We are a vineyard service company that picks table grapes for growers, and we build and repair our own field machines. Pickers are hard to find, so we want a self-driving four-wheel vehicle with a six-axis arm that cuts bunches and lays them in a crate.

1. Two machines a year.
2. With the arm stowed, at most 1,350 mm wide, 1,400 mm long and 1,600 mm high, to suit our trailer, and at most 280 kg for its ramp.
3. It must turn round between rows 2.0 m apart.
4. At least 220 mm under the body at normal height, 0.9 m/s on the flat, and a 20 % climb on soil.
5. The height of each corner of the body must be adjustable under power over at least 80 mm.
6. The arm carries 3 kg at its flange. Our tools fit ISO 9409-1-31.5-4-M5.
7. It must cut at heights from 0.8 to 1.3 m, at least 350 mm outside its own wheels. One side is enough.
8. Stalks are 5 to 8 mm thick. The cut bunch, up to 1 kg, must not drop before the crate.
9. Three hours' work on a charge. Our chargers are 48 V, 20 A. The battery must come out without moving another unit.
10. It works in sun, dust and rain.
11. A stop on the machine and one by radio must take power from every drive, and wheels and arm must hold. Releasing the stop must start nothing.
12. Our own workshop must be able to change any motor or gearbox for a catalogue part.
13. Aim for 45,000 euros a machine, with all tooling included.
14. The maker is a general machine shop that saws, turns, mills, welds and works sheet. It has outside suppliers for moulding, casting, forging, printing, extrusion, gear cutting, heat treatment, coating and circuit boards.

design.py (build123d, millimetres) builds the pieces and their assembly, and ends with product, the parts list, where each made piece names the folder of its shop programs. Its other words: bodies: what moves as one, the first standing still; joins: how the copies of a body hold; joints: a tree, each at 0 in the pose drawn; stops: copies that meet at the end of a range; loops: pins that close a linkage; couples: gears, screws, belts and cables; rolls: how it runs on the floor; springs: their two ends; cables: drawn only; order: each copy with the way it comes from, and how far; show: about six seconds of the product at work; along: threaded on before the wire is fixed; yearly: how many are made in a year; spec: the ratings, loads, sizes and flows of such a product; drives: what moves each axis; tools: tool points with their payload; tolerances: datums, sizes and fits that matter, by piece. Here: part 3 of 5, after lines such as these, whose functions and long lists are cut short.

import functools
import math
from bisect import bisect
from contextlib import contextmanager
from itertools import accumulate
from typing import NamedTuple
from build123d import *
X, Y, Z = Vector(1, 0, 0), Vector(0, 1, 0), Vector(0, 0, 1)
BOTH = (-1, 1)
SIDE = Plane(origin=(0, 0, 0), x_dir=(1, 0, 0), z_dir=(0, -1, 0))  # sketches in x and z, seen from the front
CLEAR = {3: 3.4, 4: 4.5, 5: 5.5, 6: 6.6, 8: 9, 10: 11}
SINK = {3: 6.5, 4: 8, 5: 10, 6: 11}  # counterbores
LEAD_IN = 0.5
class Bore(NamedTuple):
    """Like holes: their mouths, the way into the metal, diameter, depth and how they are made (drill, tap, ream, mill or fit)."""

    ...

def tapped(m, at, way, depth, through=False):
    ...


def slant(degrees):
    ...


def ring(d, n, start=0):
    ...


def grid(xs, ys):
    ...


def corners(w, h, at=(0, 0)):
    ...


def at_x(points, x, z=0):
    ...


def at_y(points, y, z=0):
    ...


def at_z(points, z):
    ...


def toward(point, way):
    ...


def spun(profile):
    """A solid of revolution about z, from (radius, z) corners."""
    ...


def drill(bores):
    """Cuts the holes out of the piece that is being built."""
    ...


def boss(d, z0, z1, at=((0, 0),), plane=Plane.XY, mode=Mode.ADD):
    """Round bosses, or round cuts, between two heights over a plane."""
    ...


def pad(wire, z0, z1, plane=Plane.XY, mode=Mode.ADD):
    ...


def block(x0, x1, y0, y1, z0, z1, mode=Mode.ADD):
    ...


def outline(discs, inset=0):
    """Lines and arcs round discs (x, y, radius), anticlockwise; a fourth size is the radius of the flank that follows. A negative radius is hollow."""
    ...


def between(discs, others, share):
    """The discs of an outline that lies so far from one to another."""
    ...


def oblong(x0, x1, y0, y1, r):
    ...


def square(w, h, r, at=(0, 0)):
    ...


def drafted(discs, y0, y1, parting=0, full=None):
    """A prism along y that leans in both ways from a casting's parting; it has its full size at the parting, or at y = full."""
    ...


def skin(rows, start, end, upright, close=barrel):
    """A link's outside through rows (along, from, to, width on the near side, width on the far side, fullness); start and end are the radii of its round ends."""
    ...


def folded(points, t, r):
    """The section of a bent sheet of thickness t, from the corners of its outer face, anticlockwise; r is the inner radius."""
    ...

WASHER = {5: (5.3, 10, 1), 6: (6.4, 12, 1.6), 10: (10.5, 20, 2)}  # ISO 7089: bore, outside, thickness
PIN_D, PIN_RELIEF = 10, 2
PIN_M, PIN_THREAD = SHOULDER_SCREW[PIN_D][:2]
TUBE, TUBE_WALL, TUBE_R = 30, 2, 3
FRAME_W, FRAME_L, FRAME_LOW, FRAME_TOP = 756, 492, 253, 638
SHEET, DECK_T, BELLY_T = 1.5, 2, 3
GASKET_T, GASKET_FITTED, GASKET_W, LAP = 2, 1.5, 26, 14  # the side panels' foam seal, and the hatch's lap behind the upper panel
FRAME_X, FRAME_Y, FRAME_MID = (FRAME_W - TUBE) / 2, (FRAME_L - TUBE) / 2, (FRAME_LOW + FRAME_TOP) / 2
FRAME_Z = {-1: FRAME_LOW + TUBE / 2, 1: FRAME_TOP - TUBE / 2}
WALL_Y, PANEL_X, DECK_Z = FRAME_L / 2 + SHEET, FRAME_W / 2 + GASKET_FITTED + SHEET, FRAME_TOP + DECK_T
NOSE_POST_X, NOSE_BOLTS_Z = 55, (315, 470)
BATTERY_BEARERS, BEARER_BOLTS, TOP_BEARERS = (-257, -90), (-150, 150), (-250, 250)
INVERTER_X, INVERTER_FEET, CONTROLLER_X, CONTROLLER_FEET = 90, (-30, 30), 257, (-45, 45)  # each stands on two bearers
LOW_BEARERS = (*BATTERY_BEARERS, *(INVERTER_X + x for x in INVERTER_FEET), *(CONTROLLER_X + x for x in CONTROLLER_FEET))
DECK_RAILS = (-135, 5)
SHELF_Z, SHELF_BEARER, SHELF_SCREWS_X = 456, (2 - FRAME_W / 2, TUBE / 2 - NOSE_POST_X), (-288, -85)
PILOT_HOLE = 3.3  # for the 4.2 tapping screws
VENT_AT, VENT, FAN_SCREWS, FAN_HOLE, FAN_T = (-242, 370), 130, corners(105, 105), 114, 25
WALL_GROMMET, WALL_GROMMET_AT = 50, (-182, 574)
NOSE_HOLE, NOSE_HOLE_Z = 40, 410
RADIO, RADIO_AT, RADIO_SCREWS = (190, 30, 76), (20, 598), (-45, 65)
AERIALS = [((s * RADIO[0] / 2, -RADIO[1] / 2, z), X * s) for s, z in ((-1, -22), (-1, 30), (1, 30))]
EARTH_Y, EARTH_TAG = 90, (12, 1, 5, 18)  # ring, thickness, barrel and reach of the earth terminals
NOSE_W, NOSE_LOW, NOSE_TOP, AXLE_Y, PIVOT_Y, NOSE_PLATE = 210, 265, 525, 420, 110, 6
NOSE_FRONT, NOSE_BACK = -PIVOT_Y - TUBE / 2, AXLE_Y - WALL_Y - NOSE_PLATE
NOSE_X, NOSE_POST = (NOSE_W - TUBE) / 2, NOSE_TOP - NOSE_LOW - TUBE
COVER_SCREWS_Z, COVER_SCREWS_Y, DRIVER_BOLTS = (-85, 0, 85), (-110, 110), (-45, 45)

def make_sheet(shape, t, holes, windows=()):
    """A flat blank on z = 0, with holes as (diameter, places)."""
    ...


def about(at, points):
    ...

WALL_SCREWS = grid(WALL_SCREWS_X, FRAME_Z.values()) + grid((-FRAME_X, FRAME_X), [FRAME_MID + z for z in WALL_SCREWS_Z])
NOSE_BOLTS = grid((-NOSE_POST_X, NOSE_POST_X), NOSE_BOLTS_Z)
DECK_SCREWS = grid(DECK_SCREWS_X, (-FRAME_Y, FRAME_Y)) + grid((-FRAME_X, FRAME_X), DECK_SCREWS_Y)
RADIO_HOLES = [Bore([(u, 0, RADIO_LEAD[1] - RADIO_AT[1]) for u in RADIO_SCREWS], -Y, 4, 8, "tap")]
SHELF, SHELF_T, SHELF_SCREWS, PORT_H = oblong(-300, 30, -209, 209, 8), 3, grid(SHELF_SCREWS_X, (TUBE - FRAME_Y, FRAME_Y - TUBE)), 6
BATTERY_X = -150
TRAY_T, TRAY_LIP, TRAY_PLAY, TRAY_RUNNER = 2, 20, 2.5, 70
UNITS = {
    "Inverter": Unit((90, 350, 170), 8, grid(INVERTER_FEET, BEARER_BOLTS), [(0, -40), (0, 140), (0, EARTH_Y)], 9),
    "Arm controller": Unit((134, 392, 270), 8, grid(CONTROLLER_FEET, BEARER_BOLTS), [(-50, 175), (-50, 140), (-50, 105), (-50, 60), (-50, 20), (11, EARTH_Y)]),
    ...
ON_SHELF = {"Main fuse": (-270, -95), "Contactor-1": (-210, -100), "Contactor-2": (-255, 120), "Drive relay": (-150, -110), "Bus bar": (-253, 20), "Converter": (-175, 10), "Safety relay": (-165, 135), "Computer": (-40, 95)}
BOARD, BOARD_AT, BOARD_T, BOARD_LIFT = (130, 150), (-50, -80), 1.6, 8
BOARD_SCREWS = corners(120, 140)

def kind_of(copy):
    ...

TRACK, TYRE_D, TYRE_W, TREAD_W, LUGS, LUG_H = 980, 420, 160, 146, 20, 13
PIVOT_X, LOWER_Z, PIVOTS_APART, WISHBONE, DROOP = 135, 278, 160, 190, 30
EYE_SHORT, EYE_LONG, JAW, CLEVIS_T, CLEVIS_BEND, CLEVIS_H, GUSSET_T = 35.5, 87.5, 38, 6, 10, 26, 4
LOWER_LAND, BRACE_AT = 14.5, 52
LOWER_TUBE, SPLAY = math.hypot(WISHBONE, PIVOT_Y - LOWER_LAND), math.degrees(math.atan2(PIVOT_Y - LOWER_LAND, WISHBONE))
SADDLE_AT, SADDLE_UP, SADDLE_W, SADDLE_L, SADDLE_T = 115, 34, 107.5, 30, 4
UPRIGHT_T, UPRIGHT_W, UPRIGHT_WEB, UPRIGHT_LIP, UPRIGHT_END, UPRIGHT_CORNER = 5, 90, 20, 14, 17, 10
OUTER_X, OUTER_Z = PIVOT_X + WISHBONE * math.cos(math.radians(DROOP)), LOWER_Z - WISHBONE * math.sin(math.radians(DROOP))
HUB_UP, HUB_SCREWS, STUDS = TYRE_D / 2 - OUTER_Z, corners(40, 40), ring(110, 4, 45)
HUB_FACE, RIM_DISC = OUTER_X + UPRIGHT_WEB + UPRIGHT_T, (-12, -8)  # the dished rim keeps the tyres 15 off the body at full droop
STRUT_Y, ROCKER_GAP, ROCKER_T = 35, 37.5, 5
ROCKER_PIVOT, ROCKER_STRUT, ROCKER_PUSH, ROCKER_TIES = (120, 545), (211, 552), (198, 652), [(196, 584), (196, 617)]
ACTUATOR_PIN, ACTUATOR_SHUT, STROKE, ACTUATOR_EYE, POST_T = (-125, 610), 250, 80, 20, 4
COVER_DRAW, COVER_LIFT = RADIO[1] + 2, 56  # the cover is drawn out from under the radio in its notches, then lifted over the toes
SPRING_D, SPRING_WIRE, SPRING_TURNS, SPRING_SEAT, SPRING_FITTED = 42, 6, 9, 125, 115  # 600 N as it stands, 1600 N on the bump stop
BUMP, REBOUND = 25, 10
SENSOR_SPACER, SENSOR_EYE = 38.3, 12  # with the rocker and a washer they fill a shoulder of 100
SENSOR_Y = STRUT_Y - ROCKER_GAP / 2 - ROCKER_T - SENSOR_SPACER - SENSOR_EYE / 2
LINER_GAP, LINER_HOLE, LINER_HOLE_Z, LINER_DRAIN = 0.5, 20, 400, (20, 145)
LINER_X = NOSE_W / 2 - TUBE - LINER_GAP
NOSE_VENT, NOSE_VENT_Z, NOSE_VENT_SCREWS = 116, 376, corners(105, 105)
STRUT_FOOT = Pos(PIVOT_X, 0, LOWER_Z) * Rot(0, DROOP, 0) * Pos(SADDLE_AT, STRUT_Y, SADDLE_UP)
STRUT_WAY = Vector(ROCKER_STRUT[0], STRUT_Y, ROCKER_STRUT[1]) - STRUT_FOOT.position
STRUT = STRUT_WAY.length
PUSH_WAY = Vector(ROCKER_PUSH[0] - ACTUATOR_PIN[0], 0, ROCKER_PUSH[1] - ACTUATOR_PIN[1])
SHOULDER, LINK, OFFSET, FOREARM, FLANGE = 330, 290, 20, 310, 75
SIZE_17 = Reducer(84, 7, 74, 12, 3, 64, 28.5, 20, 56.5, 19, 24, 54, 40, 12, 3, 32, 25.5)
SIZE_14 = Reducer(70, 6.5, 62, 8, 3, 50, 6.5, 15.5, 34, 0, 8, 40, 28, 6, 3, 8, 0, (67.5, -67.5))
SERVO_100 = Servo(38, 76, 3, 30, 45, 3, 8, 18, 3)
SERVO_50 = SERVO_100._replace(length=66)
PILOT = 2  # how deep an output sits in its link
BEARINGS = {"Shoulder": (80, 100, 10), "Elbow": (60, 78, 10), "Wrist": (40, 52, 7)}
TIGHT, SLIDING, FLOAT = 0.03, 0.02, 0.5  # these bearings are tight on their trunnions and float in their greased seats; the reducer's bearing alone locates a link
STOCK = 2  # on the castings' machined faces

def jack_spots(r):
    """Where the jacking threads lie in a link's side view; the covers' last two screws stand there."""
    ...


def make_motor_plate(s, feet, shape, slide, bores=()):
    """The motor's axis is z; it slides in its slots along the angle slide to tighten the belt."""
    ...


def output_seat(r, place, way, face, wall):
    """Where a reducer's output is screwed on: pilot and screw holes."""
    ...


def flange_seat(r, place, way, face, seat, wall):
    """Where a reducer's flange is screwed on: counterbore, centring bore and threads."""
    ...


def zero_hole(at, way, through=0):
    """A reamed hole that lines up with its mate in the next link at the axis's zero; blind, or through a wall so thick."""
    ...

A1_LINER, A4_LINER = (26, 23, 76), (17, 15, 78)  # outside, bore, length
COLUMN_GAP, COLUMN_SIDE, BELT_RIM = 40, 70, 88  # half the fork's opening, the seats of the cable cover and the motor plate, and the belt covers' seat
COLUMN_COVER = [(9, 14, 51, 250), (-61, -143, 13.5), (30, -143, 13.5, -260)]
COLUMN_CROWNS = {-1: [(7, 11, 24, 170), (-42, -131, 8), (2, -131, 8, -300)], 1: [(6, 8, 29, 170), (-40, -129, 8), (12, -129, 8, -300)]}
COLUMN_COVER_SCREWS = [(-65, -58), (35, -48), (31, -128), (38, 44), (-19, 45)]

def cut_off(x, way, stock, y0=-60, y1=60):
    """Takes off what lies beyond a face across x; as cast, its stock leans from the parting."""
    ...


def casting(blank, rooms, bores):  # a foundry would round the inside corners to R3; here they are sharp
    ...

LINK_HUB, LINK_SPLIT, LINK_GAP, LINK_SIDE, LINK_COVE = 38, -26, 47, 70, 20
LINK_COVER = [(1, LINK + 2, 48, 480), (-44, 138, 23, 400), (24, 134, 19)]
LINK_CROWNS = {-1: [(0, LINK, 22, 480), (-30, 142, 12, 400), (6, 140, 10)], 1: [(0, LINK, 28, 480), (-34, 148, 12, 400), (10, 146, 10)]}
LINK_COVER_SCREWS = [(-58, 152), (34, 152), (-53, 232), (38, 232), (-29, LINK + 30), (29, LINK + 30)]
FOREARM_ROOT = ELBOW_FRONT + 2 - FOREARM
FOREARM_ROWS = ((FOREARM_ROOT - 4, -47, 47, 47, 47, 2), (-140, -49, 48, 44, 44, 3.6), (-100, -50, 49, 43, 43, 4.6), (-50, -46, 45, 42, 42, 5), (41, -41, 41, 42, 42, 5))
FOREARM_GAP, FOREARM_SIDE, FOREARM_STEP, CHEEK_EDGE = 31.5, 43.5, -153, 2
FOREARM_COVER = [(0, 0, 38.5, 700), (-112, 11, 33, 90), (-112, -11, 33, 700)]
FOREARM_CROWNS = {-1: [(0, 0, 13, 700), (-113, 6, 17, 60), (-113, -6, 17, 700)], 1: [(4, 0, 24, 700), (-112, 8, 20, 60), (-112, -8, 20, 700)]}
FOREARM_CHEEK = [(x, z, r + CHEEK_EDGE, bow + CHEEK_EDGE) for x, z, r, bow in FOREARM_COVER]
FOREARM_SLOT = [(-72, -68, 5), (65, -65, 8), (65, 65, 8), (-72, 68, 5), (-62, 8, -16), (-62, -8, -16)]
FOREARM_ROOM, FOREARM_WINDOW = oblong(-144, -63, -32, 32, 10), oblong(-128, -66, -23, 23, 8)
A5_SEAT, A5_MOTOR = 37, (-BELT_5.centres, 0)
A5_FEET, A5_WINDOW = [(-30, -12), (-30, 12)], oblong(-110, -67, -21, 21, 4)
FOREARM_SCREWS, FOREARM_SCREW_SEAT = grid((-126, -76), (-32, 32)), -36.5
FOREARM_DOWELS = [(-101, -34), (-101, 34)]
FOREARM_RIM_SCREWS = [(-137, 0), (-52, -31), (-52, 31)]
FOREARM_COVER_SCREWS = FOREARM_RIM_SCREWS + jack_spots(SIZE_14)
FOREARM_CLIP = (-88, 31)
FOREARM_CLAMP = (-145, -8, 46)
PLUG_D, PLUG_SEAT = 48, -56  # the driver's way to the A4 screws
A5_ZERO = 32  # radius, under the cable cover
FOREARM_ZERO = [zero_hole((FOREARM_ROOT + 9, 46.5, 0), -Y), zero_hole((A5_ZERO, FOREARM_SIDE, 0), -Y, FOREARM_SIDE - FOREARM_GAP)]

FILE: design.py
FOREARM_BORES = [
    Bore(at_y([(0, 0)], FOREARM_GAP), Y, BEARINGS["Wrist"][1] + SLIDING, 8.5 + FLOAT, "fit"),
    tapped(4, at_y(FOREARM_SCREWS, -FOREARM_GAP), Y, 9),
    Bore(at_y(FOREARM_DOWELS, -FOREARM_GAP), Y, 4, 7, "ream", False),
    tapped(4, at_y([*FOREARM_COVER_SCREWS, FOREARM_CLIP], FOREARM_SIDE), -Y, 8.5),
    Bore(at_x([(0, 0)], FOREARM_ROOT), X, SIZE_17.out_d + 0.02, PILOT, "fit"),
    Bore(at_x([(0, 0)], FOREARM_ROOT + PILOT), X, SIZE_17.shaft + 2, 2, "mill"),
    Bore(at_x([(0, 0)], FOREARM_ROOT + PILOT + 2), X, A4_LINER[0], 14, "ream"),
    Bore(at_x(ring(SIZE_17.out_pcd, SIZE_17.out_n), FOREARM_ROOT + PILOT), X, CLEAR[3], 12),
    Bore(at_x([(0, 0)], -40), -X, PLUG_D + 4, -40 - PLUG_SEAT, "mill"),
    Bore(at_x([(0, 0)], PLUG_SEAT), -X, PLUG_D, 9, "mill"),
    Bore([tuple(Vector(FOREARM_CLAMP) + Z * 3)], -Z, 14, 3, "sink"),
    tapped(4, [FOREARM_CLAMP], -Z, 8),
]
ROOT_SEAT = FOREARM_ROOT + PILOT + 10
FOREARM_CHEEK_BORES = [
    *flange_seat(SIZE_14, at_y, Y, -FOREARM_SIDE, -A5_SEAT, A5_SEAT - FOREARM_GAP),
    Bore(at_y(FOREARM_SCREWS, -FOREARM_SIDE), Y, SINK[4], FOREARM_SIDE + FOREARM_SCREW_SEAT, "sink"),
    Bore(at_y(FOREARM_SCREWS, FOREARM_SCREW_SEAT), Y, CLEAR[4], -FOREARM_SCREW_SEAT - FOREARM_GAP),
    Bore(at_y(FOREARM_DOWELS, -FOREARM_SIDE), Y, 4, FOREARM_SIDE - FOREARM_GAP, "ream"),
    tapped(4, at_y([(A5_MOTOR[0] + u, v) for u, v in A5_FEET] + FOREARM_RIM_SCREWS, -FOREARM_SIDE), Y, FOREARM_SIDE - FOREARM_GAP, True),
]


def forearm_blank(stock=0):
    with BuildPart() as blank:
        add(skin(FOREARM_ROWS, 0, 43, False))
        cut_off(FOREARM_STEP, 1, stock, y1=-FOREARM_GAP - stock)
        cut_off(FOREARM_STEP, 1, stock, y0=FOREARM_SIDE + stock)
        cut_off(FOREARM_ROOT, -1, stock)
        add(drafted(FOREARM_COVER, 15, FOREARM_SIDE + stock, full=FOREARM_SIDE))
    return blank.part


def forearm_rooms():
    with BuildPart() as room:
        add(drafted(FOREARM_ROOM, -60, 28))
        boss(13, -29, FOREARM_GAP + STOCK, FOREARM_SCREWS + FOREARM_DOWELS, SIDE, Mode.SUBTRACT)
    root = Rot(0, 90, 0) * spun([(0, ROOT_SEAT), (24.5, ROOT_SEAT), (25, -135), (0, -135)])
    return [drafted(FOREARM_SLOT, -60, FOREARM_GAP), room.part, root, drafted(FOREARM_WINDOW, 20, 62), drafted([(0, 0.5, 22.5), (0, -0.5, 22.5)], 25, 62, full=40)]


def make_forearm():
    return casting(forearm_blank(), forearm_rooms(), FOREARM_BORES + FOREARM_ZERO)


def make_forearm_cheek():
    with BuildPart() as cheek:
        pad(outline(FOREARM_CHEEK), FOREARM_GAP, FOREARM_SIDE, SIDE)
        chamfer(cheek.faces().sort_by(Axis.Y)[0].edges(), CHEEK_EDGE)
        pad(outline(A5_WINDOW), FOREARM_GAP, FOREARM_SIDE, SIDE, Mode.SUBTRACT)
        drill(FOREARM_CHEEK_BORES)
    return cheek.part


def make_a5_motor_plate():
    return make_motor_plate(SERVO_100, A5_FEET, oblong(-38, 21, -21, 21, 4), 0)


def make_hole_plug():
    with BuildPart() as plug:
        add(spun([(0, 1.5), (PLUG_D / 2 + 1.5, 1.5), (PLUG_D / 2 + 1.5, 0), (PLUG_D / 2 - 0.05, 0), (PLUG_D / 2 - 0.05, -7.6), (PLUG_D / 2 + 0.45, -7.6), (PLUG_D / 2 - 0.5, -10), (PLUG_D / 2 - 1.5, -10), (PLUG_D / 2 - 1.5, 0), (0, 0)]))
    return plug.part


WRIST_HALF, WRIST_NOSE = 30, 42
WRIST_POCKET, WRIST_POCKET_END = oblong(-22, 22, -22, 22, 8.5), -30
WRIST_PASSAGE, WRIST_WEB, CABLE_BUSH = 34.5, 4, 8  # the passage runs on into the far wall, and sinks the heads of the A5 screws 2 clear of the A6 servo
GEARHEAD_SCREWS, GEARHEAD_T, GEARHEAD_OUT = corners(48, 48), 14, 23
GEARHEAD_SPIGOT, GEARHEAD_DISC, GEARHEAD_DOWEL, SKIRT = 56, 34, [(0, -13.5)], 1.5
CLOCKING_PLAY = 0.1  # round the tool flange's pin in the gearhead; the pilot alone centres the flange
GEARHEAD_HOLES = [Bore(at_z([(14 * math.cos(math.radians(a)), 14 * math.sin(math.radians(a))) for a in (15, 165, 195, 345)], GEARHEAD_OUT), -Z, 3, 6, "tap")]
WRIST_BORES = [
    *output_seat(SIZE_14, at_y, Y, -WRIST_HALF, PILOT + WRIST_WEB),
    Bore(at_y([(0, 0)], WRIST_HALF + 10), -Y, WRIST_PASSAGE, 2 * WRIST_HALF + 10 - PILOT - WRIST_WEB, "mill"),
    tapped(4, at_x(GEARHEAD_SCREWS, WRIST_NOSE), -X, 8),
    Bore(at_x([(0, 0)], WRIST_NOSE), -X, GEARHEAD_SPIGOT + 0.02, PILOT + 0.5, "fit"),
    zero_hole((A5_ZERO, WRIST_HALF, 0), -Y),
]
TOOL_FLANGE_D, TOOL_RECESS, TOOL_FLANGE_T = 40, 20, FLANGE - WRIST_NOSE - GEARHEAD_OUT
TOOL_BOLTS, TOOL_DOWEL = ring(31.5, 4, 45), [(0, 31.5 / 2)]  # ISO 9409-1-31.5-4-M5; A6 is mastered by this pin
TOOL_FLANGE_BORES = [
    tapped(5, at_z(TOOL_BOLTS, TOOL_FLANGE_T), -Z, TOOL_FLANGE_T, True),
    Bore(at_z(TOOL_DOWEL, TOOL_FLANGE_T), -Z, 5, 6, "ream", False),
    Bore([(x, y, TOOL_FLANGE_T) for x, y, _ in GEARHEAD_HOLES[0].at], -Z, 6, 4, "sink"),
    Bore([(x, y, TOOL_FLANGE_T - 4) for x, y, _ in GEARHEAD_HOLES[0].at], -Z, CLEAR[3], TOOL_FLANGE_T - 4),
    Bore(at_z(GEARHEAD_DOWEL, TOOL_FLANGE_T), -Z, 3, TOOL_FLANGE_T, "ream"),
]


def make_wrist():
    bore, _, wide = BEARINGS["Wrist"]
    with BuildPart() as wrist:
        with BuildSketch(SIDE.offset(-WRIST_HALF)) as side:
            Circle(WRIST_NOSE - 1)
            Rectangle(WRIST_NOSE, 2 * WRIST_HALF, align=(Align.MIN, Align.CENTER))
            fillet(side.vertices().filter_by_position(Axis.X, 20, 35), 15)
        extrude(amount=2 * WRIST_HALF)
        boss(bore + 4, -WRIST_HALF, -FOREARM_GAP - 1.5, plane=SIDE)
        boss(bore + TIGHT, -WRIST_HALF, -FOREARM_GAP - 1.5 - wide, plane=SIDE)
        chamfer(wrist.faces().sort_by(Axis.Y)[-1].edges(), LEAD_IN)
        pad(outline(WRIST_POCKET), WRIST_POCKET_END, WRIST_NOSE, Plane.YZ, Mode.SUBTRACT)
        drill(WRIST_BORES)
    return wrist.part


def make_gearhead_housing():
    with BuildPart() as case:
        pad(square(58, 58, 5), 0, GEARHEAD_T)
        boss(38.6, 0, GEARHEAD_OUT - 2)
        boss(GEARHEAD_SPIGOT, -PILOT, 0)
        boss(GEARHEAD_SPIGOT - 4, -PILOT, 0, mode=Mode.SUBTRACT)
        boss(CLEAR[4], 0, GEARHEAD_T, GEARHEAD_SCREWS, mode=Mode.SUBTRACT)
        boss(CLEAR[3], 0, GEARHEAD_T, ring(SERVO_50.pcd, 4, 45), mode=Mode.SUBTRACT)
        boss(SERVO_50.pilot + 0.02, 0, 3, mode=Mode.SUBTRACT)
        boss(24.2, 0, GEARHEAD_OUT, mode=Mode.SUBTRACT)
        boss(GEARHEAD_DISC + 0.2, GEARHEAD_T, GEARHEAD_OUT, mode=Mode.SUBTRACT)
    return case.part


def make_gearhead_input():
    """The gearhead's own bearing holds it endwise; the servo's greased shaft slides in by hand, and drives it by its key."""
    mouth, half = 3.5, (SERVO_50.key + SLIDING) / 2
    with BuildPart() as cam:
        boss(24, mouth, GEARHEAD_T - 0.1)
        drill([Bore([(0, 0, mouth)], Z, SERVO_50.shaft + SLIDING, GEARHEAD_T, "fit")])
        block(0, 5.4, -half, half, 0, GEARHEAD_T, mode=Mode.SUBTRACT)  # keyway, DIN 6885
    return cam.part

def make_gearhead_output():
    with BuildPart() as disc:
        boss(GEARHEAD_DISC, GEARHEAD_T + 0.1, GEARHEAD_OUT)
        boss(3 + CLOCKING_PLAY, GEARHEAD_OUT - 5, GEARHEAD_OUT, GEARHEAD_DOWEL, mode=Mode.SUBTRACT)
        boss(12, GEARHEAD_T, SERVO_50.reach + 1, mode=Mode.SUBTRACT)
        drill(GEARHEAD_HOLES)
    return disc.part


def make_tool_flange():
    with BuildPart() as flange:
        boss(TOOL_FLANGE_D, -SKIRT, TOOL_FLANGE_T)
        chamfer(flange.edges().filter_by(GeomType.CIRCLE), LEAD_IN)
        drill([Bore([(0, 0, TOOL_FLANGE_T)], -Z, TOOL_RECESS, TOOL_FLANGE_T, "fit"), Bore([(0, 0, -SKIRT)], Z, GEARHEAD_DISC + 0.02, SKIRT, "fit"), *TOOL_FLANGE_BORES])
    return flange.part


# ---------------------------------------------------------------- arm: covers

COVER_WALL, COVER_SEAT, CLAMP_BOSS, CLAMP_PAD = 2.5, 4, 10, 0.5
COVERS = {  # outline, crown on each side, screws, seat and depth on each side, place of the conduit's clamp
    "Column": (COLUMN_COVER, COLUMN_CROWNS, COLUMN_COVER_SCREWS, {-1: (BELT_RIM, 18), 1: (COLUMN_SIDE, 17)}, (-22, -44)),
    "Link": (LINK_COVER, LINK_CROWNS, LINK_COVER_SCREWS, {-1: (BELT_RIM, 20), 1: (LINK_SIDE, 18)}, (-18, 240)),
    "Forearm": (FOREARM_COVER, FOREARM_CROWNS, FOREARM_COVER_SCREWS, {-1: (FOREARM_SIDE, 22), 1: (FOREARM_SIDE, 17)}, None),
}
COVER_GASKET, COVER_GAP = 3, 1.3  # the foam's width, and its thickness as fitted: the screws' bosses stop the cover there
COVER_BOSS, COVER_STOP = 12, 8


def pillow(discs, crown, seat, depth, wall, side):
    """It goes on from the casting's flank, and curves over to its crown."""
    first, *_, last = turns = [math.radians(a) for a in (22, 35, 48, 61, 74, 86)]
    low = COVER_GAP - 0.3 * bool(wall)
    levels = [(low + (depth - wall - low) * (math.sin(t) - math.sin(first)) / (math.sin(last) - math.sin(first)), (math.cos(first) - math.cos(t)) / (math.cos(first) - math.cos(last))) for t in turns]
    return Solid.make_loft([SIDE.offset(-side * (seat + h)) * outline(between(discs, crown, share), wall * (1.2 - share)) for h, share in levels])


def make_cover(name, side):
    """side: -1 over the belt, 1 over the cables."""
    discs, crowns, screws, sizes, clamp = COVERS[name]
    seat, depth = sizes[side]
    level, clamps = lambda h: -side * (seat + h), [clamp] if clamp and side < 0 else []
    with BuildPart() as room:
        add(pillow(discs, crowns[side], seat, depth, COVER_WALL, side))
        boss(COVER_BOSS, level(0), level(depth), screws, SIDE, Mode.SUBTRACT)
        if clamps:
            boss(11, level(depth - CLAMP_BOSS), level(depth), clamps, SIDE, Mode.SUBTRACT)
    with BuildPart() as cover:
        add(pillow(discs, crowns[side], seat, depth, 0, side))
        add(room.part, mode=Mode.SUBTRACT)
        boss(COVER_STOP, level(0), level(COVER_GAP + 1), screws, SIDE)
        if clamps:
            boss(12, level(depth - 2), level(depth + CLAMP_PAD), clamps, SIDE)
        drill([
            Bore(at_y(screws, side * seat), Y * side, CLEAR[4], depth),
            Bore(at_y(screws, side * (seat + COVER_SEAT)), Y * side, SINK[4], depth),
            Bore(at_y(clamps, side * seat), Y * side, PILOT_HOLE, depth + 1),
        ])
        if name == "Forearm":  # at the wrist the counterbores run out through the flank
            for x, z in jack_spots(SIZE_14):
                pad(outline([(k * x, k * z, SINK[4] / 2) for k in (1, 2)]), level(COVER_SEAT), level(depth), SIDE, Mode.SUBTRACT)
    return cover.part


def make_cover_gasket(name):
    discs = COVERS[name][0]
    return make_sheet(outline(discs), GASKET_T, [], [outline(discs, COVER_GASKET)])


CONDUIT, CLAMP_OFFSET, CLAMP_RISE = 24, 21, 17
GLAND, GLAND_FLOOR, TOOL_LEADS = (32, 38, 28), 6, [(4, 4), (3, -4)]  # thread, body and length; the leads' diameters and places


def make_conduit_clamp():
    """Its screw is on z; the conduit runs along y and slides in it, so that the loops feed each joint."""
    with BuildPart() as clamp:
        boss(CONDUIT + 6, -5, 5, [(CLAMP_OFFSET, CLAMP_RISE)], SIDE)
        block(-4, CLAMP_OFFSET, -5, 5, 1.8, 3)
        boss(11, 0, 3)
        boss(CONDUIT + 1, -5, 5, [(CLAMP_OFFSET, CLAMP_RISE)], SIDE, Mode.SUBTRACT)
        boss(CLEAR[4], 0, 3, mode=Mode.SUBTRACT)
    return clamp.part


# ---------------------------------------------------------------- shears (origin on the flange)

TOOL_T, TOOL_W, TOOL_TOP, TOOL_LOW = 4, 56, 36, -24
SHEAR_MOTOR_X, CONDUIT_END, TOOL_CAMERA = 44, (42, -50), (44, 50)  # all three stay 75 behind the stalk, clear of the bunch
TOOL_PLATE = [(22, -22, 6), (*CONDUIT_END, 24), (99, -31, 5), (99, 31, 5), (50, 58, 6), (38, 58, 6), (22, 22, 6)]
SHEAR_MOTOR_SCREWS, CAMERA_SCREWS = about((SHEAR_MOTOR_X, 0), ring(35, 4, 45)), grid([0], (-6, 6))
MODULE, PINION, SECTOR, BACKLASH = 1.5, 20, 72, 0.15  # spur gears of 20 degrees: the teeth of each whole wheel, and what each tooth is thinned by
SHEAR_PIVOT = SHEAR_MOTOR_X + MODULE * (PINION + SECTOR) / 2
PIVOT_D, PIVOT_LENGTH, BLADE_TIP, BLADE_T, BLADE_W = 8, 10, 164, 3.5, 13
BLADE_HUB, HEEL, BLADE_SCREWS = 15, 21, grid([95], (-27, 27))  # the heel rides on the fixed blade, and stops the stalk between the pads
BLADE_BEVEL, BLADE_LAP, BLADE_RAKE = 30, 1, 1.5  # the edges cross at one point, which runs from heel to tip
OPENING, SECTOR_HALF, PINION_T, SHAFT_D, SHAFT_FLATS = 40, 27.5, 5.5, 12, 8  # the jaws' opening and half the sector, in degrees
PINION_SWING = OPENING * SECTOR / PINION
PINION_Z, SPRING_STACK = TOOL_TOP + BLADE_T - 1, PIVOT_LENGTH - 2 * BLADE_T
SHAFT_SEAT = PINION_Z - TOOL_TOP + TOOL_T
GRIP_L, GRIP_W, GRIP_T, GRIP_GAP = 32, 10, 6, 2  # 45 Shore A; they hold a stalk of 5 to 8 before the edges part it
GRIP_X, BLADE_POINT = SHEAR_PIVOT + HEEL - 2 + GRIP_L / 2, 3
GRIP_TOP, JAW_FACE, JAW_FLOOR = TOOL_TOP - 4.5, 6, 1.5  # both pads lie level, 8 under the cut, half sunk in their jaws
JAW_TOPS = {1: TOOL_TOP, -1: TOOL_TOP + BLADE_T}  # the fixed jaw is at +y, the moving one at -y
JAW_SCREWS = {side: grid((GRIP_X - 9, GRIP_X - 1), [side * 9.5]) for side in BOTH}
JAW_BORES = {side: [tapped(3, at_z(JAW_SCREWS[side], top), -Z, top - GRIP_TOP, True)] for side, top in JAW_TOPS.items()}
BLADE_HOLES = {side: Bore(at_z(JAW_SCREWS[side], BLADE_T), -Z, CLEAR[3], BLADE_T) for side in BOTH}
TOOL_BORES = [Bore(at_x(TOOL_DOWEL, TOOL_T), -X, 5, TOOL_T, "ream")]
PIVOT_BORE = Bore([(SHEAR_PIVOT, 0, BLADE_T)], -Z, PIVOT_D + 0.03, BLADE_T)
SHEAR_MOTOR_HOLES = [Bore(at_z(ring(35, 4, 45), 0), -Z, 3, 6, "tap")]
SHEAR_SHAFT_HOLES = [Bore([(0, 0, SHAFT_SEAT + PINION_T - 0.25)], -Z, 4, 9, "tap")]
TOOL_CAMERA_HOLES = [Bore(at_z(CAMERA_SCREWS, 0), -Z, 3, 5, "tap")]


def raked(x):
    """A point of the moving blade's edge, with the jaws shut."""
    return x, BLADE_LAP + (BLADE_TIP - x) * math.tan(math.radians(BLADE_RAKE))


FIXED_EDGE, MOVING_EDGE = [(SHEAR_PIVOT + BLADE_HUB + 1, 0), (BLADE_TIP + 5, 0)], [raked(BLADE_TIP + 5), raked(SHEAR_PIVOT + HEEL)]


def make_tool_bracket():
    under = TOOL_TOP - TOOL_T
    with BuildPart() as bracket:
        pad(folded([(SHEAR_MOTOR_X, TOOL_TOP), (0, TOOL_TOP), (0, TOOL_LOW)], TOOL_T, TOOL_T + 1), -TOOL_W / 2, TOOL_W / 2, SIDE)
        pad(outline(TOOL_PLATE), under, TOOL_TOP)
        boss(CLEAR[5], 0, TOOL_T, TOOL_BOLTS, Plane.YZ, Mode.SUBTRACT)
        boss(25.3, under, TOOL_TOP, [(SHEAR_MOTOR_X, 0)], mode=Mode.SUBTRACT)
        boss(GLAND[0] + 0.4, under, TOOL_TOP, [CONDUIT_END], mode=Mode.SUBTRACT)
        boss(CLEAR[3], under, TOOL_TOP, SHEAR_MOTOR_SCREWS + about(TOOL_CAMERA, CAMERA_SCREWS), mode=Mode.SUBTRACT)
        boss(CLEAR[5], under, TOOL_TOP, BLADE_SCREWS, mode=Mode.SUBTRACT)
        drill(TOOL_BORES)
    return bracket.part


def bevel(edge, rub):
    """The ground edge, with the metal to its left; it rises from the face at height rub, which rubs on the other blade."""
    start, way = Vector(*edge[0]), Vector(*edge[1]) - Vector(*edge[0])
    run, back = BLADE_T / math.tan(math.radians(BLADE_BEVEL)), BLADE_T - rub
    pad(Wire.make_polygon([(0, rub), (run, back), (0, back)]), 0, way.length, Plane(origin=start, x_dir=Z.cross(way), z_dir=way), Mode.SUBTRACT)


def blade_point(corners, side):
    """A blade's edge and tip, closed by a back that curves in over its jaw, which runs on to the tip."""
    back = Edge.make_three_point_arc(corners[-1], (GRIP_X, side * (BLADE_W + 0.5)), corners[0])
    return Face(Wire([*(Edge.make_line(a, b) for a, b in zip(corners, corners[1:])), back]))


def make_fixed_blade():
    with BuildPart() as blade:
        with BuildSketch():
            add(Face(outline([(92, -29, 6), (98, -29, 6), (SHEAR_PIVOT, 0, BLADE_HUB), (98, 29, 6), (92, 29, 6)])))
            add(blade_point([(102, 20), (SHEAR_PIVOT, 0), (BLADE_TIP, 0), (BLADE_TIP, BLADE_POINT)], 1))
            with Locations(*BLADE_SCREWS):
                Circle(CLEAR[5] / 2, mode=Mode.SUBTRACT)
        extrude(amount=BLADE_T)
        drill([PIVOT_BORE, BLADE_HOLES[1]])
        bevel(FIXED_EDGE, BLADE_T)
    return blade.part


def gear_tip(teeth):
    return MODULE * (teeth / 2 + 1)


def tooth_gap(teeth):
    """The room between two involute teeth, on +x."""
    pressure, involute = math.radians(20), lambda a: math.tan(a) - a
    pitch = MODULE * teeth / 2
    base, root, out = pitch * math.cos(pressure), pitch - 1.25 * MODULE, gear_tip(teeth) + 0.3
    half = lambda r: (math.pi * MODULE / 2 + BACKLASH) / (2 * pitch) - involute(pressure) + involute(math.acos(min(base / r, 1)))
    at = lambda r, s: slant(s * math.degrees(half(r))) * r
    foot = max(base, root)
    edges = [Edge.make_three_point_arc(at(foot, s), at(pitch, s), at(out, s)) for s in BOTH]
    edges += [Edge.make_line(at(root, s), at(foot, s)) for s in BOTH if foot > root]
    return Face(Wire([*edges, *(Edge.make_line(at(r, -1), at(r, 1)) for r in (root, out))]))


def make_moving_blade(toothed=True):
    """Its tail is the sector that the pinion drives."""
    tail, step, tip = Pos(SHEAR_PIVOT, 0) * Rot(0, 0, 180 + OPENING / 2), 360 / SECTOR, gear_tip(SECTOR)
    horn, gaps = slant(SECTOR_HALF) * (tip - 5), round(2 * SECTOR_HALF / step) + 3
    with BuildPart() as blade:
        with BuildSketch():
            with Locations((SHEAR_PIVOT, 0)):
                Circle(HEEL)
                Polygon((0, 0), (2 * HEEL, 0), (HEEL, 2 * HEEL), align=None, mode=Mode.INTERSECT)
            add(tail * Face(outline([(0, 0, BLADE_HUB), (33, -15, -7), (horn.X, -horn.Y, 5, tip), (horn.X, horn.Y, 5), (33, 15, -7)])))
            add(blade_point([(SHEAR_PIVOT, -14), raked(SHEAR_PIVOT), raked(BLADE_TIP), (BLADE_TIP, -BLADE_POINT)], -1))
            if toothed:
                with Locations(tail), PolarLocations(0, gaps, -SECTOR_HALF - step, gaps * step):
                    add(tooth_gap(SECTOR), mode=Mode.SUBTRACT)
        extrude(amount=BLADE_T)
        drill([PIVOT_BORE, BLADE_HOLES[-1]])
        bevel(MOVING_EDGE, 0)
    return blade.part


def make_jaw(side):
    """A channel under a blade, which backs its pad and holds it from above and below."""
    ends, low = (GRIP_X - GRIP_L / 2, GRIP_X + GRIP_L / 2), GRIP_TOP - GRIP_T
    with BuildPart() as jaw:
        block(*ends, side * JAW_FACE, side * BLADE_W, low - JAW_FLOOR, JAW_TOPS[side])
        block(*ends, 0, side * (GRIP_GAP / 2 + GRIP_W), low, GRIP_TOP, mode=Mode.SUBTRACT)
        drill(JAW_BORES[side])
    return jaw.part


def make_pinion(toothed=True):
    with BuildPart() as pinion:
        with BuildSketch():
            Circle(gear_tip(PINION))
            if toothed:
                with PolarLocations(0, PINION, 180 / PINION):
                    add(tooth_gap(PINION), mode=Mode.SUBTRACT)
        extrude(amount=PINION_T)
        with BuildSketch():
            Circle(SHAFT_D / 2 + 0.05)
            Rectangle(2 * SHAFT_D, SHAFT_FLATS + 0.1, mode=Mode.INTERSECT)
        extrude(amount=PINION_T, mode=Mode.SUBTRACT)
    return pinion.part


def make_disc_springs():
    """Four in series, as fitted: they press the blades together with 370 N."""
    inner, outer, t, h = 4.1, 8, 0.6, SPRING_STACK / 4
    pair = [(inner, 0), (inner + 0.8, 0), (outer, h - t), (outer, h + t), (inner + 0.8, 2 * h), (inner, 2 * h), (inner, 2 * h - t), (outer - 0.8, h), (inner, t)]
    with BuildPart() as stack:
        with Locations((0, 0, 0), (0, 0, 2 * h)):
            add(spun(pair))
    return stack.part


def make_grip_pad():
    with BuildPart() as grip:
        pad(square(GRIP_L, GRIP_W, 1), -GRIP_T, 0)
    return grip.part


def make_shear_motor():
    with BuildPart() as motor:
        add(spun([(0, -92), (17, -92), (18, -91), (18, -42), (21, -42), (21, 0), (12.5, 0), (12.5, 2), (0, 2)]))
        drill(SHEAR_MOTOR_HOLES)
        boss(SHAFT_D + 0.1, -20, 2, mode=Mode.SUBTRACT)
    return motor.part


def make_shear_shaft():
    with BuildPart() as shaft:
        boss(SHAFT_D, -19.9, SHAFT_SEAT)
        with BuildSketch(Plane.XY.offset(SHAFT_SEAT)):
            Circle(SHAFT_D / 2)
            Rectangle(2 * SHAFT_D, SHAFT_FLATS, mode=Mode.INTERSECT)
        extrude(amount=PINION_T - 0.25)
        drill(SHEAR_SHAFT_HOLES)
    return shaft.part


def make_tool_camera():
    with BuildPart() as camera:
        pad(square(42, 42, 6, (0, -21)), -12, 11, Plane.YZ)
        boss(9, 10, 11, [(-9, -21), (9, -21)], Plane.YZ, Mode.SUBTRACT)
        drill(TOOL_CAMERA_HOLES)
    return camera.part


# ---------------------------------------------------------------- assembly

PLACES, BODIES, JOINS, GROUPS = {}, {"frame": []}, [], [[]]
JOINTS, LOOPS, COUPLES, STOPS, SPRINGS, DRIVES, WHEELS, CABLES = [], [], [], [], [], [], [], []
WEIGHT = 250000


def numbers(v):
    return [round(c, 4) + 0.0 for c in v]


def frame(origin, z, x):
    return Location(Plane(origin=origin, x_dir=x, z_dir=z))


class Station(NamedTuple):
    """A place in the product, and the body that moves with it."""

    place: Location
    body: str

    def __call__(self, *where):
        return self.body, self.point(where if len(where) == 3 else where[0])

    def point(self, p):
        return (self.place * Pos(*p)).position

    def way(self, v):
        return self.point(v) - self.place.position

    def at(self, place=Location(), body=None):
        return Station(self.place * place, body or self.body)

    def copy(self, piece, place=Location()):
        PLACES.setdefault(piece, []).append(self.place * place)
        BODIES.setdefault(self.body, []).append(name := f"{piece}-{len(PLACES[piece])}")
        return name

    def step(self, names, way, travel):
        GROUPS[-1].append({"put": names, "from": numbers(self.way(way)), "travel": travel})
        return names

    def put(self, piece, place=Location(), way=Z, travel=60):
        return self.step([self.copy(piece, place)], way, travel)[0]

    def set(self, piece, points, out, travel=20):
        """Copies whose z points out, put in against it."""
        return self.step([self.copy(piece, toward(p, out)) for p in points], out, travel)

    def screw(self, kind, size, points, out):
        """Those in tapped holes go in with medium thread locker."""
        return self.set(f"{kind} screw {size}", points, out, float(size.split("x")[1]) + 4)

    def bolt(self, kind, m, length, heads, out, grip):
        """Screws with lock nuts."""
        screws = self.screw(kind, f"M{m}x{length}", heads, out)
        self.set(f"Lock nut M{m}", [Vector(p) - out * grip for p in heads], -out, length - grip + 3)
        return screws

    def pin(self, length, heads, out, grip):
        """Greased shoulder screws: washers fill the shoulder, and the nut locks on its end without pinching the joint."""
        t = WASHER[PIN_D][2]
        washers, along = int(round(length - grip, 1) / t), lambda depth: [Vector(p) - out * depth for p in heads]
        lift = t * (washers > 0)
        if washers:
            self.set("Washer M10", heads, out, 6)
        self.set(f"Shoulder screw 10x{length}", along(length - lift), out, length + PIN_THREAD + 4)
        if washers > 1:
            self.set("Washer M10", along(grip), -out, PIN_THREAD + 5)
        self.set(f"Lock nut M{PIN_M}", along(length - lift), -out, PIN_THREAD + 2)

    def hinge(self, name, parent, at, axis, kind="hinge", **more):
        JOINTS.append({"name": name, "type": kind, "on": parent.body, "moves": self.body, "at": numbers(self.point(at)), "axis": numbers(self.way(axis)), **more})

    def loop(self, other, at):
        LOOPS.append({"between": [self.body, other.body], "at": numbers(self.point(at)), "axis": numbers(self.way(Y))})

    @contextmanager
    def aside(self, name, way, travel=None, path=None):
        """What is put in here is built aside, and then brought as one."""
        GROUPS.append([])
        yield
        steps = GROUPS.pop()
        move = {"path": [numbers(self.way(v)) for v in path]} if path else {"from": numbers(self.way(way)), "travel": travel}
        GROUPS[-1] += [{"group": name, "steps": steps}, {"put": [f"@{name}"], **move}]


def join(kind, first, *others):
    JOINS.extend([first, other, kind] for other in others)


def anchored(stops):
    return [s if isinstance(s, tuple) and len(s) == 2 else ("frame", Vector(s)) for s in stops]


def cable(d, finish, *stops):
    """A run through corners, each a point of the frame or (body, point), rounded to four diameters; two corners share a short leg."""
    stops = anchored(stops)
    legs = [b - a for (_, a), (_, b) in zip(stops, stops[1:])]
    wants = [0, *(4 * d * math.tan(math.radians(back.get_angle(on)) / 2) + 1 for back, on in zip(legs, legs[1:])), 0]
    through = []
    for k, (body, p) in enumerate(stops):
        back, on = legs[max(k - 1, 0)], legs[min(k, len(legs) - 1)]
        if back.get_angle(on) < 1:
            through.append([body, numbers(p), numbers(back.normalized())])
            continue
        reach = wants[k] * min(1, 0.98 * back.length / (wants[k - 1] + wants[k]), 0.98 * on.length / (wants[k] + wants[k + 1]))
        through += [[body, numbers(p - back.normalized() * reach), numbers(back.normalized())], [body, numbers(p + on.normalized() * reach), numbers(on.normalized())]]
    CABLES.append({"d": d, "finish": finish, "through": through})


def hose(d, finish, first, last, *stops):
    """A free run that curves through its points; first and last are the ways in which it starts and ends."""
    stops = anchored(stops)
    legs = [b - a for (_, a), (_, b) in zip(stops, stops[1:])]
    ways = [first, *(a / a.length**2 + b / b.length**2 for a, b in zip(legs, legs[1:])), last]
    CABLES.append({"d": d, "finish": finish, "through": [[body, numbers(p), numbers(way.normalized())] for (body, p), way in zip(stops, ways)]})


BODY = Station(Location(), "frame")
ENDS = {"front": BODY, "rear": BODY.at(Rot(0, 0, 180))}
NOSES = {end: s.at(Pos(0, -AXLE_Y, 0)) for end, s in ENDS.items()}
PANEL = BODY.at(frame((-PANEL_X, 0, 0), -X, -Y))
ROUTER = BODY.at(Pos(RADIO_AT[0], -WALL_Y, RADIO_AT[1]))
FLOOR_Z = FRAME_LOW + TUBE
UNIT_AT = {"Inverter": (INVERTER_X, 0, FLOOR_Z), "Arm controller": (CONTROLLER_X, 0, FLOOR_Z), **{name: (*at, SHELF_Z + SHELF_T) for name, at in ON_SHELF.items()}}
BOARD_Z = SHELF_Z + SHELF_T + BOARD_LIFT + 4
CORNERS = {}


def sleeves(s, tube, m, points, out):
    join("weld", tube, *s.set(f"Sleeve M{m}", [Vector(p) - out * TUBE / 2 for p in points], out, TUBE + 5))


def weld_frame():
    cross = {}
    for level in BOTH:
        z = FRAME_Z[level]
        if level > 0:
            posts = []
            for s in BOTH:
                for side in BOTH:
                    posts.append((s, BODY.put("Corner post", frame((side * FRAME_X, s * FRAME_Y, FRAME_MID), X * side, Z * side * s))))
                    posts.append((s, BODY.put("Inner post", frame((side * NOSE_POST_X, s * FRAME_Y, FRAME_MID), Y, Z))))
                    sleeves(BODY, posts[-1][1], 10, at_y(grid([side * NOSE_POST_X], NOSE_BOLTS_Z), s * FRAME_Y), Y * s)
        for s in BOTH:
            cross[s, level] = BODY.put("Cross tube", frame((0, s * FRAME_Y, z), Z * level, X * -s * level))
            if s < 0:
                spans = [BODY.put("Side tube", frame((side * FRAME_X, 0, z), Z * level, Y * side * level)) for side in BOTH]
                piece, places, bolts = ("Top bearer", TOP_BEARERS, DECK_RAILS) if level > 0 else ("Low bearer", LOW_BEARERS, BEARER_BOLTS)
                for x in places:
                    spans.append(BODY.put(piece, frame((x, 0, z), Z, Y)))
                    sleeves(BODY, spans[-1], 8, at_z(grid([x], bolts), z), Z)
                    if level > 0:
                        sleeves(BODY, spans[-1], 6, [(x, EARTH_Y, z)], X)
            join("weld", cross[s, level], *spans)  # MIG fillets, ground flush where a panel lies
    for s, post in posts:
        join("weld", post, cross[s, -1], cross[s, 1])
    join("weld", BODY.put("Battery tray", Pos(0, 0, FLOOR_Z), -X, 430), "Side tube-1", "Low bearer-1", "Low bearer-2")
    for s in BOTH:
        bearer = BODY.put("Shelf bearer", Pos(sum(SHELF_BEARER) / 2, s * (FRAME_Y - TUBE), SHELF_Z - TUBE / 2), -X, 350)
        join("weld", bearer, *[post for end, post in posts if end == s][:2])


def grommet(s, hole, sheet, at, out):
    return s.put(f"Grommet {hole}x{sheet:g}", frame(at, -out, Y if out.X else X), out, 15)


def fit_wall(end):
    """The walls stay on, and are bedded on polyurethane sealant."""
    s, face = ENDS[end], frame((0, -FRAME_L / 2, 0), -Y, X)
    with s.aside(f"{end} wall", -Y, 80):
        s.put(f"{end.title()} wall", face, -Y)
        s.put("Fan louvre", frame((VENT_AT[0], -WALL_Y, VENT_AT[1]), -Y, X), -Y)
        intake = end == "front"  # a fan blows toward its struts
        s.put("Fan", frame((VENT_AT[0], FAN_T * intake - FRAME_L / 2, VENT_AT[1]), -Y if intake else Y, X), Y)
        s.bolt("Button", 4, 35, at_y(about(VENT_AT, FAN_SCREWS), -WALL_Y - 3), -Y, 3 + SHEET + FAN_T)
        grommet(s, WALL_GROMMET, SHEET, (WALL_GROMMET_AT[0], -WALL_Y, WALL_GROMMET_AT[1]), -Y)
        if end == "front":
            ROUTER.put("Radio", way=-Y, travel=40)
            ROUTER.screw("Button", "M4x8", [Vector(p) + Y * SHEET for p in RADIO_HOLES[0].at], Y)
    s.screw("Tapping", "4.2x13", at_y(WALL_SCREWS, -WALL_Y), -Y)
    if end == "front":
        for at, way in AERIALS:
            ROUTER.set("Aerial", [at], way)


def weld_nose(s):
    low, top, mid = NOSE_LOW + TUBE / 2, NOSE_TOP - TUBE / 2, (NOSE_BACK - PIVOT_Y + TUBE / 2) / 2
    plate = s.put("Nose plate", frame((0, NOSE_BACK + NOSE_PLATE, 0), -Y, X))
    rails = {(side, z): s.put(piece, frame((side * NOSE_X, mid, z), Z, Y), -Y) for side in BOTH for z, piece in ((low, "Nose low rail"), (top, "Nose top rail"))}
    join("weld", plate, *rails.values())
    rear = {side: s.put("Nose rear post", frame((side * NOSE_X, PIVOT_Y, (low + top) / 2), X, Z), X * side) for side in BOTH}
    floors = [s.put("Nose floor tube", Pos(0, PIVOT_Y, low), -Z)]
    join("weld", floors[0], rails[-1, low], rails[1, low])
    front = {side: s.put("Nose front post", frame((side * NOSE_X, -PIVOT_Y, NOSE_LOW + NOSE_POST / 2), -X, Z), -Y) for side in BOTH}
    floors.append(s.put("Nose floor tube", Pos(0, -PIVOT_Y, low), -Y))
    join("weld", floors[1], *front.values())
    for tube, y in zip(floors, (PIVOT_Y, -PIVOT_Y)):
        sleeves(s, tube, 6, at_z(grid(DRIVER_BOLTS, [y]), low), -Z)
    brow, lugs = s.put("Nose top tube", Pos(0, -PIVOT_Y, top), -Y), []
    for side in BOTH:
        join("weld", rear[side], rails[side, low], rails[side, top])
        join("weld", front[side], rails[side, low], brow)
        join("weld", brow, rails[side, top])
        join("weld", s.put("Gusset", frame((side * NOSE_W / 2 - (side < 0) * GUSSET_T, 0, 0), X, Y), X * side), front[side], rails[side, top])
        c = s.at(Rot(0, 0, 90 - 90 * side))
        for y in BOTH:
            for z in (LOWER_Z, LOWER_Z + PIVOTS_APART):
                carrier = front[side] if y * side < 0 else rails[side, low] if z == LOWER_Z else rear[side]
                join("weld", c.put("Clevis", Pos(PIVOT_X, y * PIVOT_Y, z), X), carrier)
        lug = c.put("Rocker block", Pos(ROCKER_PIVOT[0], STRUT_Y, ROCKER_PIVOT[1]), X)
        join("weld", lug, rails[side, top])
        lugs.append(lug)
        for y in BOTH:
            join("weld", c.put("Actuator post", frame((0, STRUT_Y + y * (ACTUATOR_EYE + 1 + POST_T) / 2 + POST_T / 2, 0), -Y, X), -X), rails[-side, top])  # MIG fillets, leg 3
    return plate, lugs


def bushes(s, eye, at, length):
    for side in BOTH:
        join("press", eye, *s.set("Bush", [Vector(at) + Y * side * length / 2], Y * side, 12))


def eyes(s):
    """The three eyes of a wishbone."""
    spots = [((0, -PIVOT_Y, 0), EYE_SHORT, -X), ((0, PIVOT_Y, 0), EYE_SHORT, -X), ((WISHBONE, 0, 0), EYE_LONG, X)]
    return [(s.put("Short eye" if length == EYE_SHORT else "Long eye", toward(Vector(at) - Y * length / 2, Y), way, 40), at, length) for at, length, way in spots]


def pivots(s, out):
    """Both pins draw out away from the body."""
    s.pin(50, [Y * end * PIVOT_Y + out * (JAW / 2 + CLEVIS_T) for end in BOTH], out, JAW + 2 * CLEVIS_T)

def fit_corner(name, nose, side, lug):
    c = nose.at(Rot(0, 0, 90 - 90 * side))
    lower = c.at(Pos(PIVOT_X, 0, LOWER_Z) * Rot(0, DROOP, 0), f"{name} lower wishbone")
    upper = c.at(Pos(PIVOT_X, 0, LOWER_Z + PIVOTS_APART) * Rot(0, DROOP, 0), f"{name} upper wishbone")
    upright = c.at(Pos(OUTER_X, 0, OUTER_Z), f"{name} upright")
    wheel = c.at(frame((TRACK / 2, 0, TYRE_D / 2), X, -Z), f"{name} wheel")
    rocker = c.at(Pos(0, STRUT_Y, 0), f"{name} rocker")
    damper = c.at(frame(STRUT_FOOT.position, STRUT_WAY, Y.cross(STRUT_WAY)), f"{name} damper")
    piston = damper.at(body=f"{name} damper rod")
    actuator = c.at(frame((ACTUATOR_PIN[0], STRUT_Y, ACTUATOR_PIN[1]), PUSH_WAY, Y.cross(PUSH_WAY)), f"{name} actuator")
    rod = actuator.at(Pos(0, 0, PUSH_WAY.length), f"{name} actuator rod")
    CORNERS[name] = c, upright, actuator, piston, side

    with lower.aside(f"{name} lower wishbone", X, 120):
        brace = lower.put("Brace", Pos(BRACE_AT, 0, 0) * Rot(0, 0, -90))
        tubes = [lower.put("Lower tube", Rot(90 - 90 * s, 0, 0) * Pos(0, PIVOT_Y, 0) * Rot(0, 0, -SPLAY), Y * s) for s in (-1, 1)]
        ends = eyes(lower)
        saddle = lower.put("Saddle", frame((SADDLE_AT, 0, SADDLE_UP), -X, Z))
        for tube, (eye, _, _) in zip(tubes, ends):
            join("weld", tube, eye, ends[2][0], brace, saddle)  # TIG
        for end in ends:
            bushes(lower, *end)
    pivots(lower.at(body="frame"), -Y * side)
    with upper.aside(f"{name} upper wishbone", X, 120):
        bow = upper.put("Upper bow")
        ends = eyes(upper)
        join("weld", bow, *(eye for eye, _, _ in ends))  # TIG
        for end in ends:
            bushes(upper, *end)
    pivots(upper.at(body="frame"), -Y * side)

    axle = frame((UPRIGHT_WEB + UPRIGHT_T, 0, HUB_UP), X, -Z)
    with upright.aside(f"{name} upright", X, 80):
        upright.put("Upright")
        motor = upright.step([upright.copy("Hub motor stator", axle), upright.at(body=wheel.body).copy("Hub motor rotor", axle)], X, 30)
        upright.screw("Button", "M8x16", at_x(HUB_SCREWS, UPRIGHT_WEB, HUB_UP), -X)
    upright.pin(100, at_y([(0, 0), (0, PIVOTS_APART)], -side * (UPRIGHT_W / 2 + UPRIGHT_T)), -Y * side, UPRIGHT_W + 2 * UPRIGHT_T)

    outer = ROCKER_GAP / 2 + ROCKER_T
    strut = damper.step([damper.copy("Damper body"), piston.copy("Damper rod"), damper.copy("Damper spring", Pos(0, 0, SPRING_SEAT))], Z, 330)
    bushes(c, lug, (ROCKER_PIVOT[0], STRUT_Y, ROCKER_PIVOT[1]), 35)
    with rocker.aside(f"{name} rocker", Z, 80):
        rocker.put("Rocker plate", frame((0, -ROCKER_GAP / 2, 0), -Y, X))
        rocker.set("Long spacer", at_y(ROCKER_TIES, -ROCKER_GAP / 2), Y)
        rocker.put("Rocker plate", frame((0, outer, 0), -Y, X), Y)
        rocker.bolt("Button", 8, 60, at_y(ROCKER_TIES, outer), Y, 2 * outer)
    rocker.pin(50, at_y([ROCKER_PIVOT], outer), Y, 2 * outer)

    gauge = Pos(0, SENSOR_Y - STRUT_Y, 0)
    damper.step([damper.copy("Travel sensor rod", gauge), piston.copy("Travel sensor body", gauge)], Z, 330)
    rocker.put("Sensor spacer", toward((ROCKER_STRUT[0], -outer, ROCKER_STRUT[1]), -Y), X)
    rocker.pin(100, at_y([ROCKER_STRUT], outer), Y, 2 * outer + SENSOR_SPACER + SENSOR_EYE + 0.2)
    lower.put("Long spacer", toward((SADDLE_AT, STRUT_Y - ROCKER_GAP / 2, SADDLE_UP), -Y), -X, 40)
    lower.pin(120, [(SADDLE_AT, -side * (SADDLE_W / 2 + SADDLE_T), SADDLE_UP)], -Y * side, SADDLE_W + 2 * SADDLE_T)

    push = actuator.step([actuator.copy("Actuator housing"), rod.copy("Actuator rod")], -X, 80)
    actuator.at(body="frame").pin(30, [(0, ACTUATOR_EYE / 2 + 0.5 + POST_T, 0)], Y, ACTUATOR_EYE + 1 + 2 * POST_T)
    for s in BOTH:
        rocker.put("Short spacer", toward((ROCKER_PUSH[0], s * ROCKER_GAP / 2, ROCKER_PUSH[1]), -Y * s), Z, 30)
    rocker.pin(50, at_y([ROCKER_PUSH], outer), Y, 2 * outer)

    tyre = nose.at(body=wheel.body).copy("Tyre", Pos(side * TRACK / 2, 0, TYRE_D / 2) * Rot(0, 90, 0))
    wheel.step([wheel.copy("Rim"), tyre], Z, 200)
    wheel.set("Lock nut M10", at_z(STUDS, RIM_DISC[1]), Z, 90)

    origin, out = (0, 0, 0), PUSH_WAY.length - ACTUATOR_SHUT
    lower.hinge(f"{name} lower pivot", c, origin, Y)
    upper.hinge(f"{name} upper pivot", c, origin, Y)
    upright.hinge(f"{name} upright pivot", lower, origin, Y)
    upright.loop(upper, (0, 0, PIVOTS_APART))
    rocker.hinge(f"{name} rocker pivot", c, at_y([ROCKER_PIVOT], 0)[0], Y)
    actuator.hinge(f"{name} actuator pin", c, origin, Y)
    rod.hinge(f"{name} height", actuator, origin, Z, "slide", range=[-round(out, 1), round(STROKE - out, 1)])
    rod.loop(rocker, origin)
    damper.hinge(f"{name} damper pin", lower, origin, Y)
    piston.hinge(f"{name} damper", damper, origin, Z, "slide", range=[-BUMP, REBOUND])
    piston.loop(rocker, (0, 0, STRUT))
    wheel.hinge(f"{name} wheel", upright, origin, Z * round(wheel.way(Z).X))
    STOPS.extend({"joint": f"{name} damper", "at": at, "between": strut[:2]} for at in (-BUMP, REBOUND))
    SPRINGS.append({"copy": strut[2], "from": [damper.body, numbers(damper.point((0, 0, SPRING_SEAT)))], "to": [piston.body, numbers(damper.point((0, 0, SPRING_SEAT + SPRING_FITTED)))]})
    DRIVES.append({"joint": f"{name} wheel", "by": motor, "rated": 100, "peak": 160, "speed": 270, "brake": True})
    DRIVES.append({"joint": f"{name} height", "by": push, "rated": 3000, "peak": 4000, "speed": 3, "brake": True})
    WHEELS.append([f"{name} wheel", tyre])


def fit_nose(end):
    """Its plate is bedded on sealant round the cables' hole in the wall; a bead of it closes the liners' seams and the cover's notches."""
    s, floor = NOSES[end], NOSE_LOW + TUBE
    with s.aside(f"{end} nose", -Y, 150):
        with s.aside(f"{end} nose frame", Z, 50):
            plate, lugs = weld_nose(s)
        join("press", grommet(s, NOSE_HOLE, NOSE_PLATE, (0, NOSE_BACK, NOSE_HOLE_Z), -Y), plate)
        for side, lug in zip(BOTH, lugs):
            fit_corner(f"{end} {'left' if s.way(X).X * side < 0 else 'right'}", s, side, lug)
    s.bolt("Cap", 10, 50, at_y(NOSE_BOLTS, NOSE_BACK), -Y, NOSE_PLATE + SHEET + TUBE)
    for side in BOTH:
        half = s.at(Rot(0, 0, 90 - 90 * side))
        s.put("Nose liner" if side > 0 else "Mirrored nose liner", way=-Y, travel=300)
        grommet(half, LINER_HOLE, SHEET, (LINER_X, 0, LINER_HOLE_Z), X)
    s.put("Wheel driver", Pos(0, 0, floor + SHEET), -Y, 260)
    s.screw("Button", "M6x40", at_z(UNITS["Wheel driver"].feet, NOSE_LOW), -Z)
    GROUPS[-1].append({"put": [s.copy("Nose cover")], "path": [numbers(s.way(v)) for v in (-Y * COVER_DRAW, Z * COVER_LIFT, -Y * 280)]})
    s.screw("Tapping", "4.2x13", at_y([(0, NOSE_TOP - TUBE / 2)] + grid((-NOSE_X, NOSE_X), [NOSE_LOW + NOSE_POST / 2 + z for z in COVER_SCREWS_Z]), NOSE_FRONT - SHEET), -Y)
    s.screw("Tapping", "4.2x13", at_z(grid((-NOSE_X, NOSE_X), [(NOSE_BACK - PIVOT_Y + TUBE / 2) / 2 + y for y in COVER_SCREWS_Y]), NOSE_TOP + SHEET), Z)
    s.put("Nose louvre", frame((0, NOSE_FRONT - SHEET, NOSE_VENT_Z), -Y, X), -Y)
    s.screw("Tapping", "4.2x9.5", at_y(NOSE_VENT_SCREWS, NOSE_FRONT - SHEET - 3, NOSE_VENT_Z), -Y)


EARTHS = [BODY.at(frame((x + TUBE / 2, EARTH_Y, FRAME_Z[1]), X, -Z)) for x in TOP_BEARERS]


def fit_earths():
    """The paint is scraped off under each tag."""
    for s in EARTHS:
        s.put("Earth tag", travel=10)
        s.bolt("Button", 6, 40, [(0, 0, EARTH_TAG[1])], Z, TUBE + EARTH_TAG[1])


def fit_shelf():
    """It is wired from above before the deck goes on, and is reached later behind the control panel."""
    with BODY.aside("shelf", -X, 430):
        BODY.put("Shelf", Pos(0, 0, SHELF_Z))
        for name, at in ON_SHELF.items():
            BODY.put(kind_of(name), Pos(*UNIT_AT[name]))
            BODY.screw("Button", "M4x10", at_z(about(at, UNITS[kind_of(name)].feet), SHELF_Z), -Z)
        pillars = about(BOARD_AT, BOARD_SCREWS)
        BODY.set("Standoff", at_z(pillars, SHELF_Z + SHELF_T), Z)
        BODY.screw("Button", "M3x8", at_z(pillars, SHELF_Z), -Z)
        BODY.put("Vehicle board", Pos(*BOARD_AT, BOARD_Z))
        BODY.screw("Button", "M3x6", at_z(pillars, BOARD_Z + BOARD_T), Z)
    BODY.screw("Tapping", "4.2x13", at_z(SHELF_SCREWS, SHELF_Z + SHELF_T), Z)


def fit_electrics():
    """Inverter and arm controller go in from the right; the battery slides through the left hatch by itself."""
    BODY.put("Inverter", Pos(*UNIT_AT["Inverter"]), X, 350)
    BODY.put("Arm controller", Pos(*UNIT_AT["Arm controller"]), X, 220)
    BODY.put("Battery", Pos(BATTERY_X, 0, FLOOR_Z + TRAY_T), -X, 630)
    BODY.put("Belly plate", Pos(0, 0, FRAME_LOW - BELLY_T), -Z)
    BODY.screw("Button", "M8x45", at_z(grid(LOW_BEARERS, BEARER_BOLTS), FRAME_LOW - BELLY_T), -Z)
    BODY.screw("Tapping", "4.2x13", at_z(DECK_SCREWS, FRAME_LOW - BELLY_T), -Z)
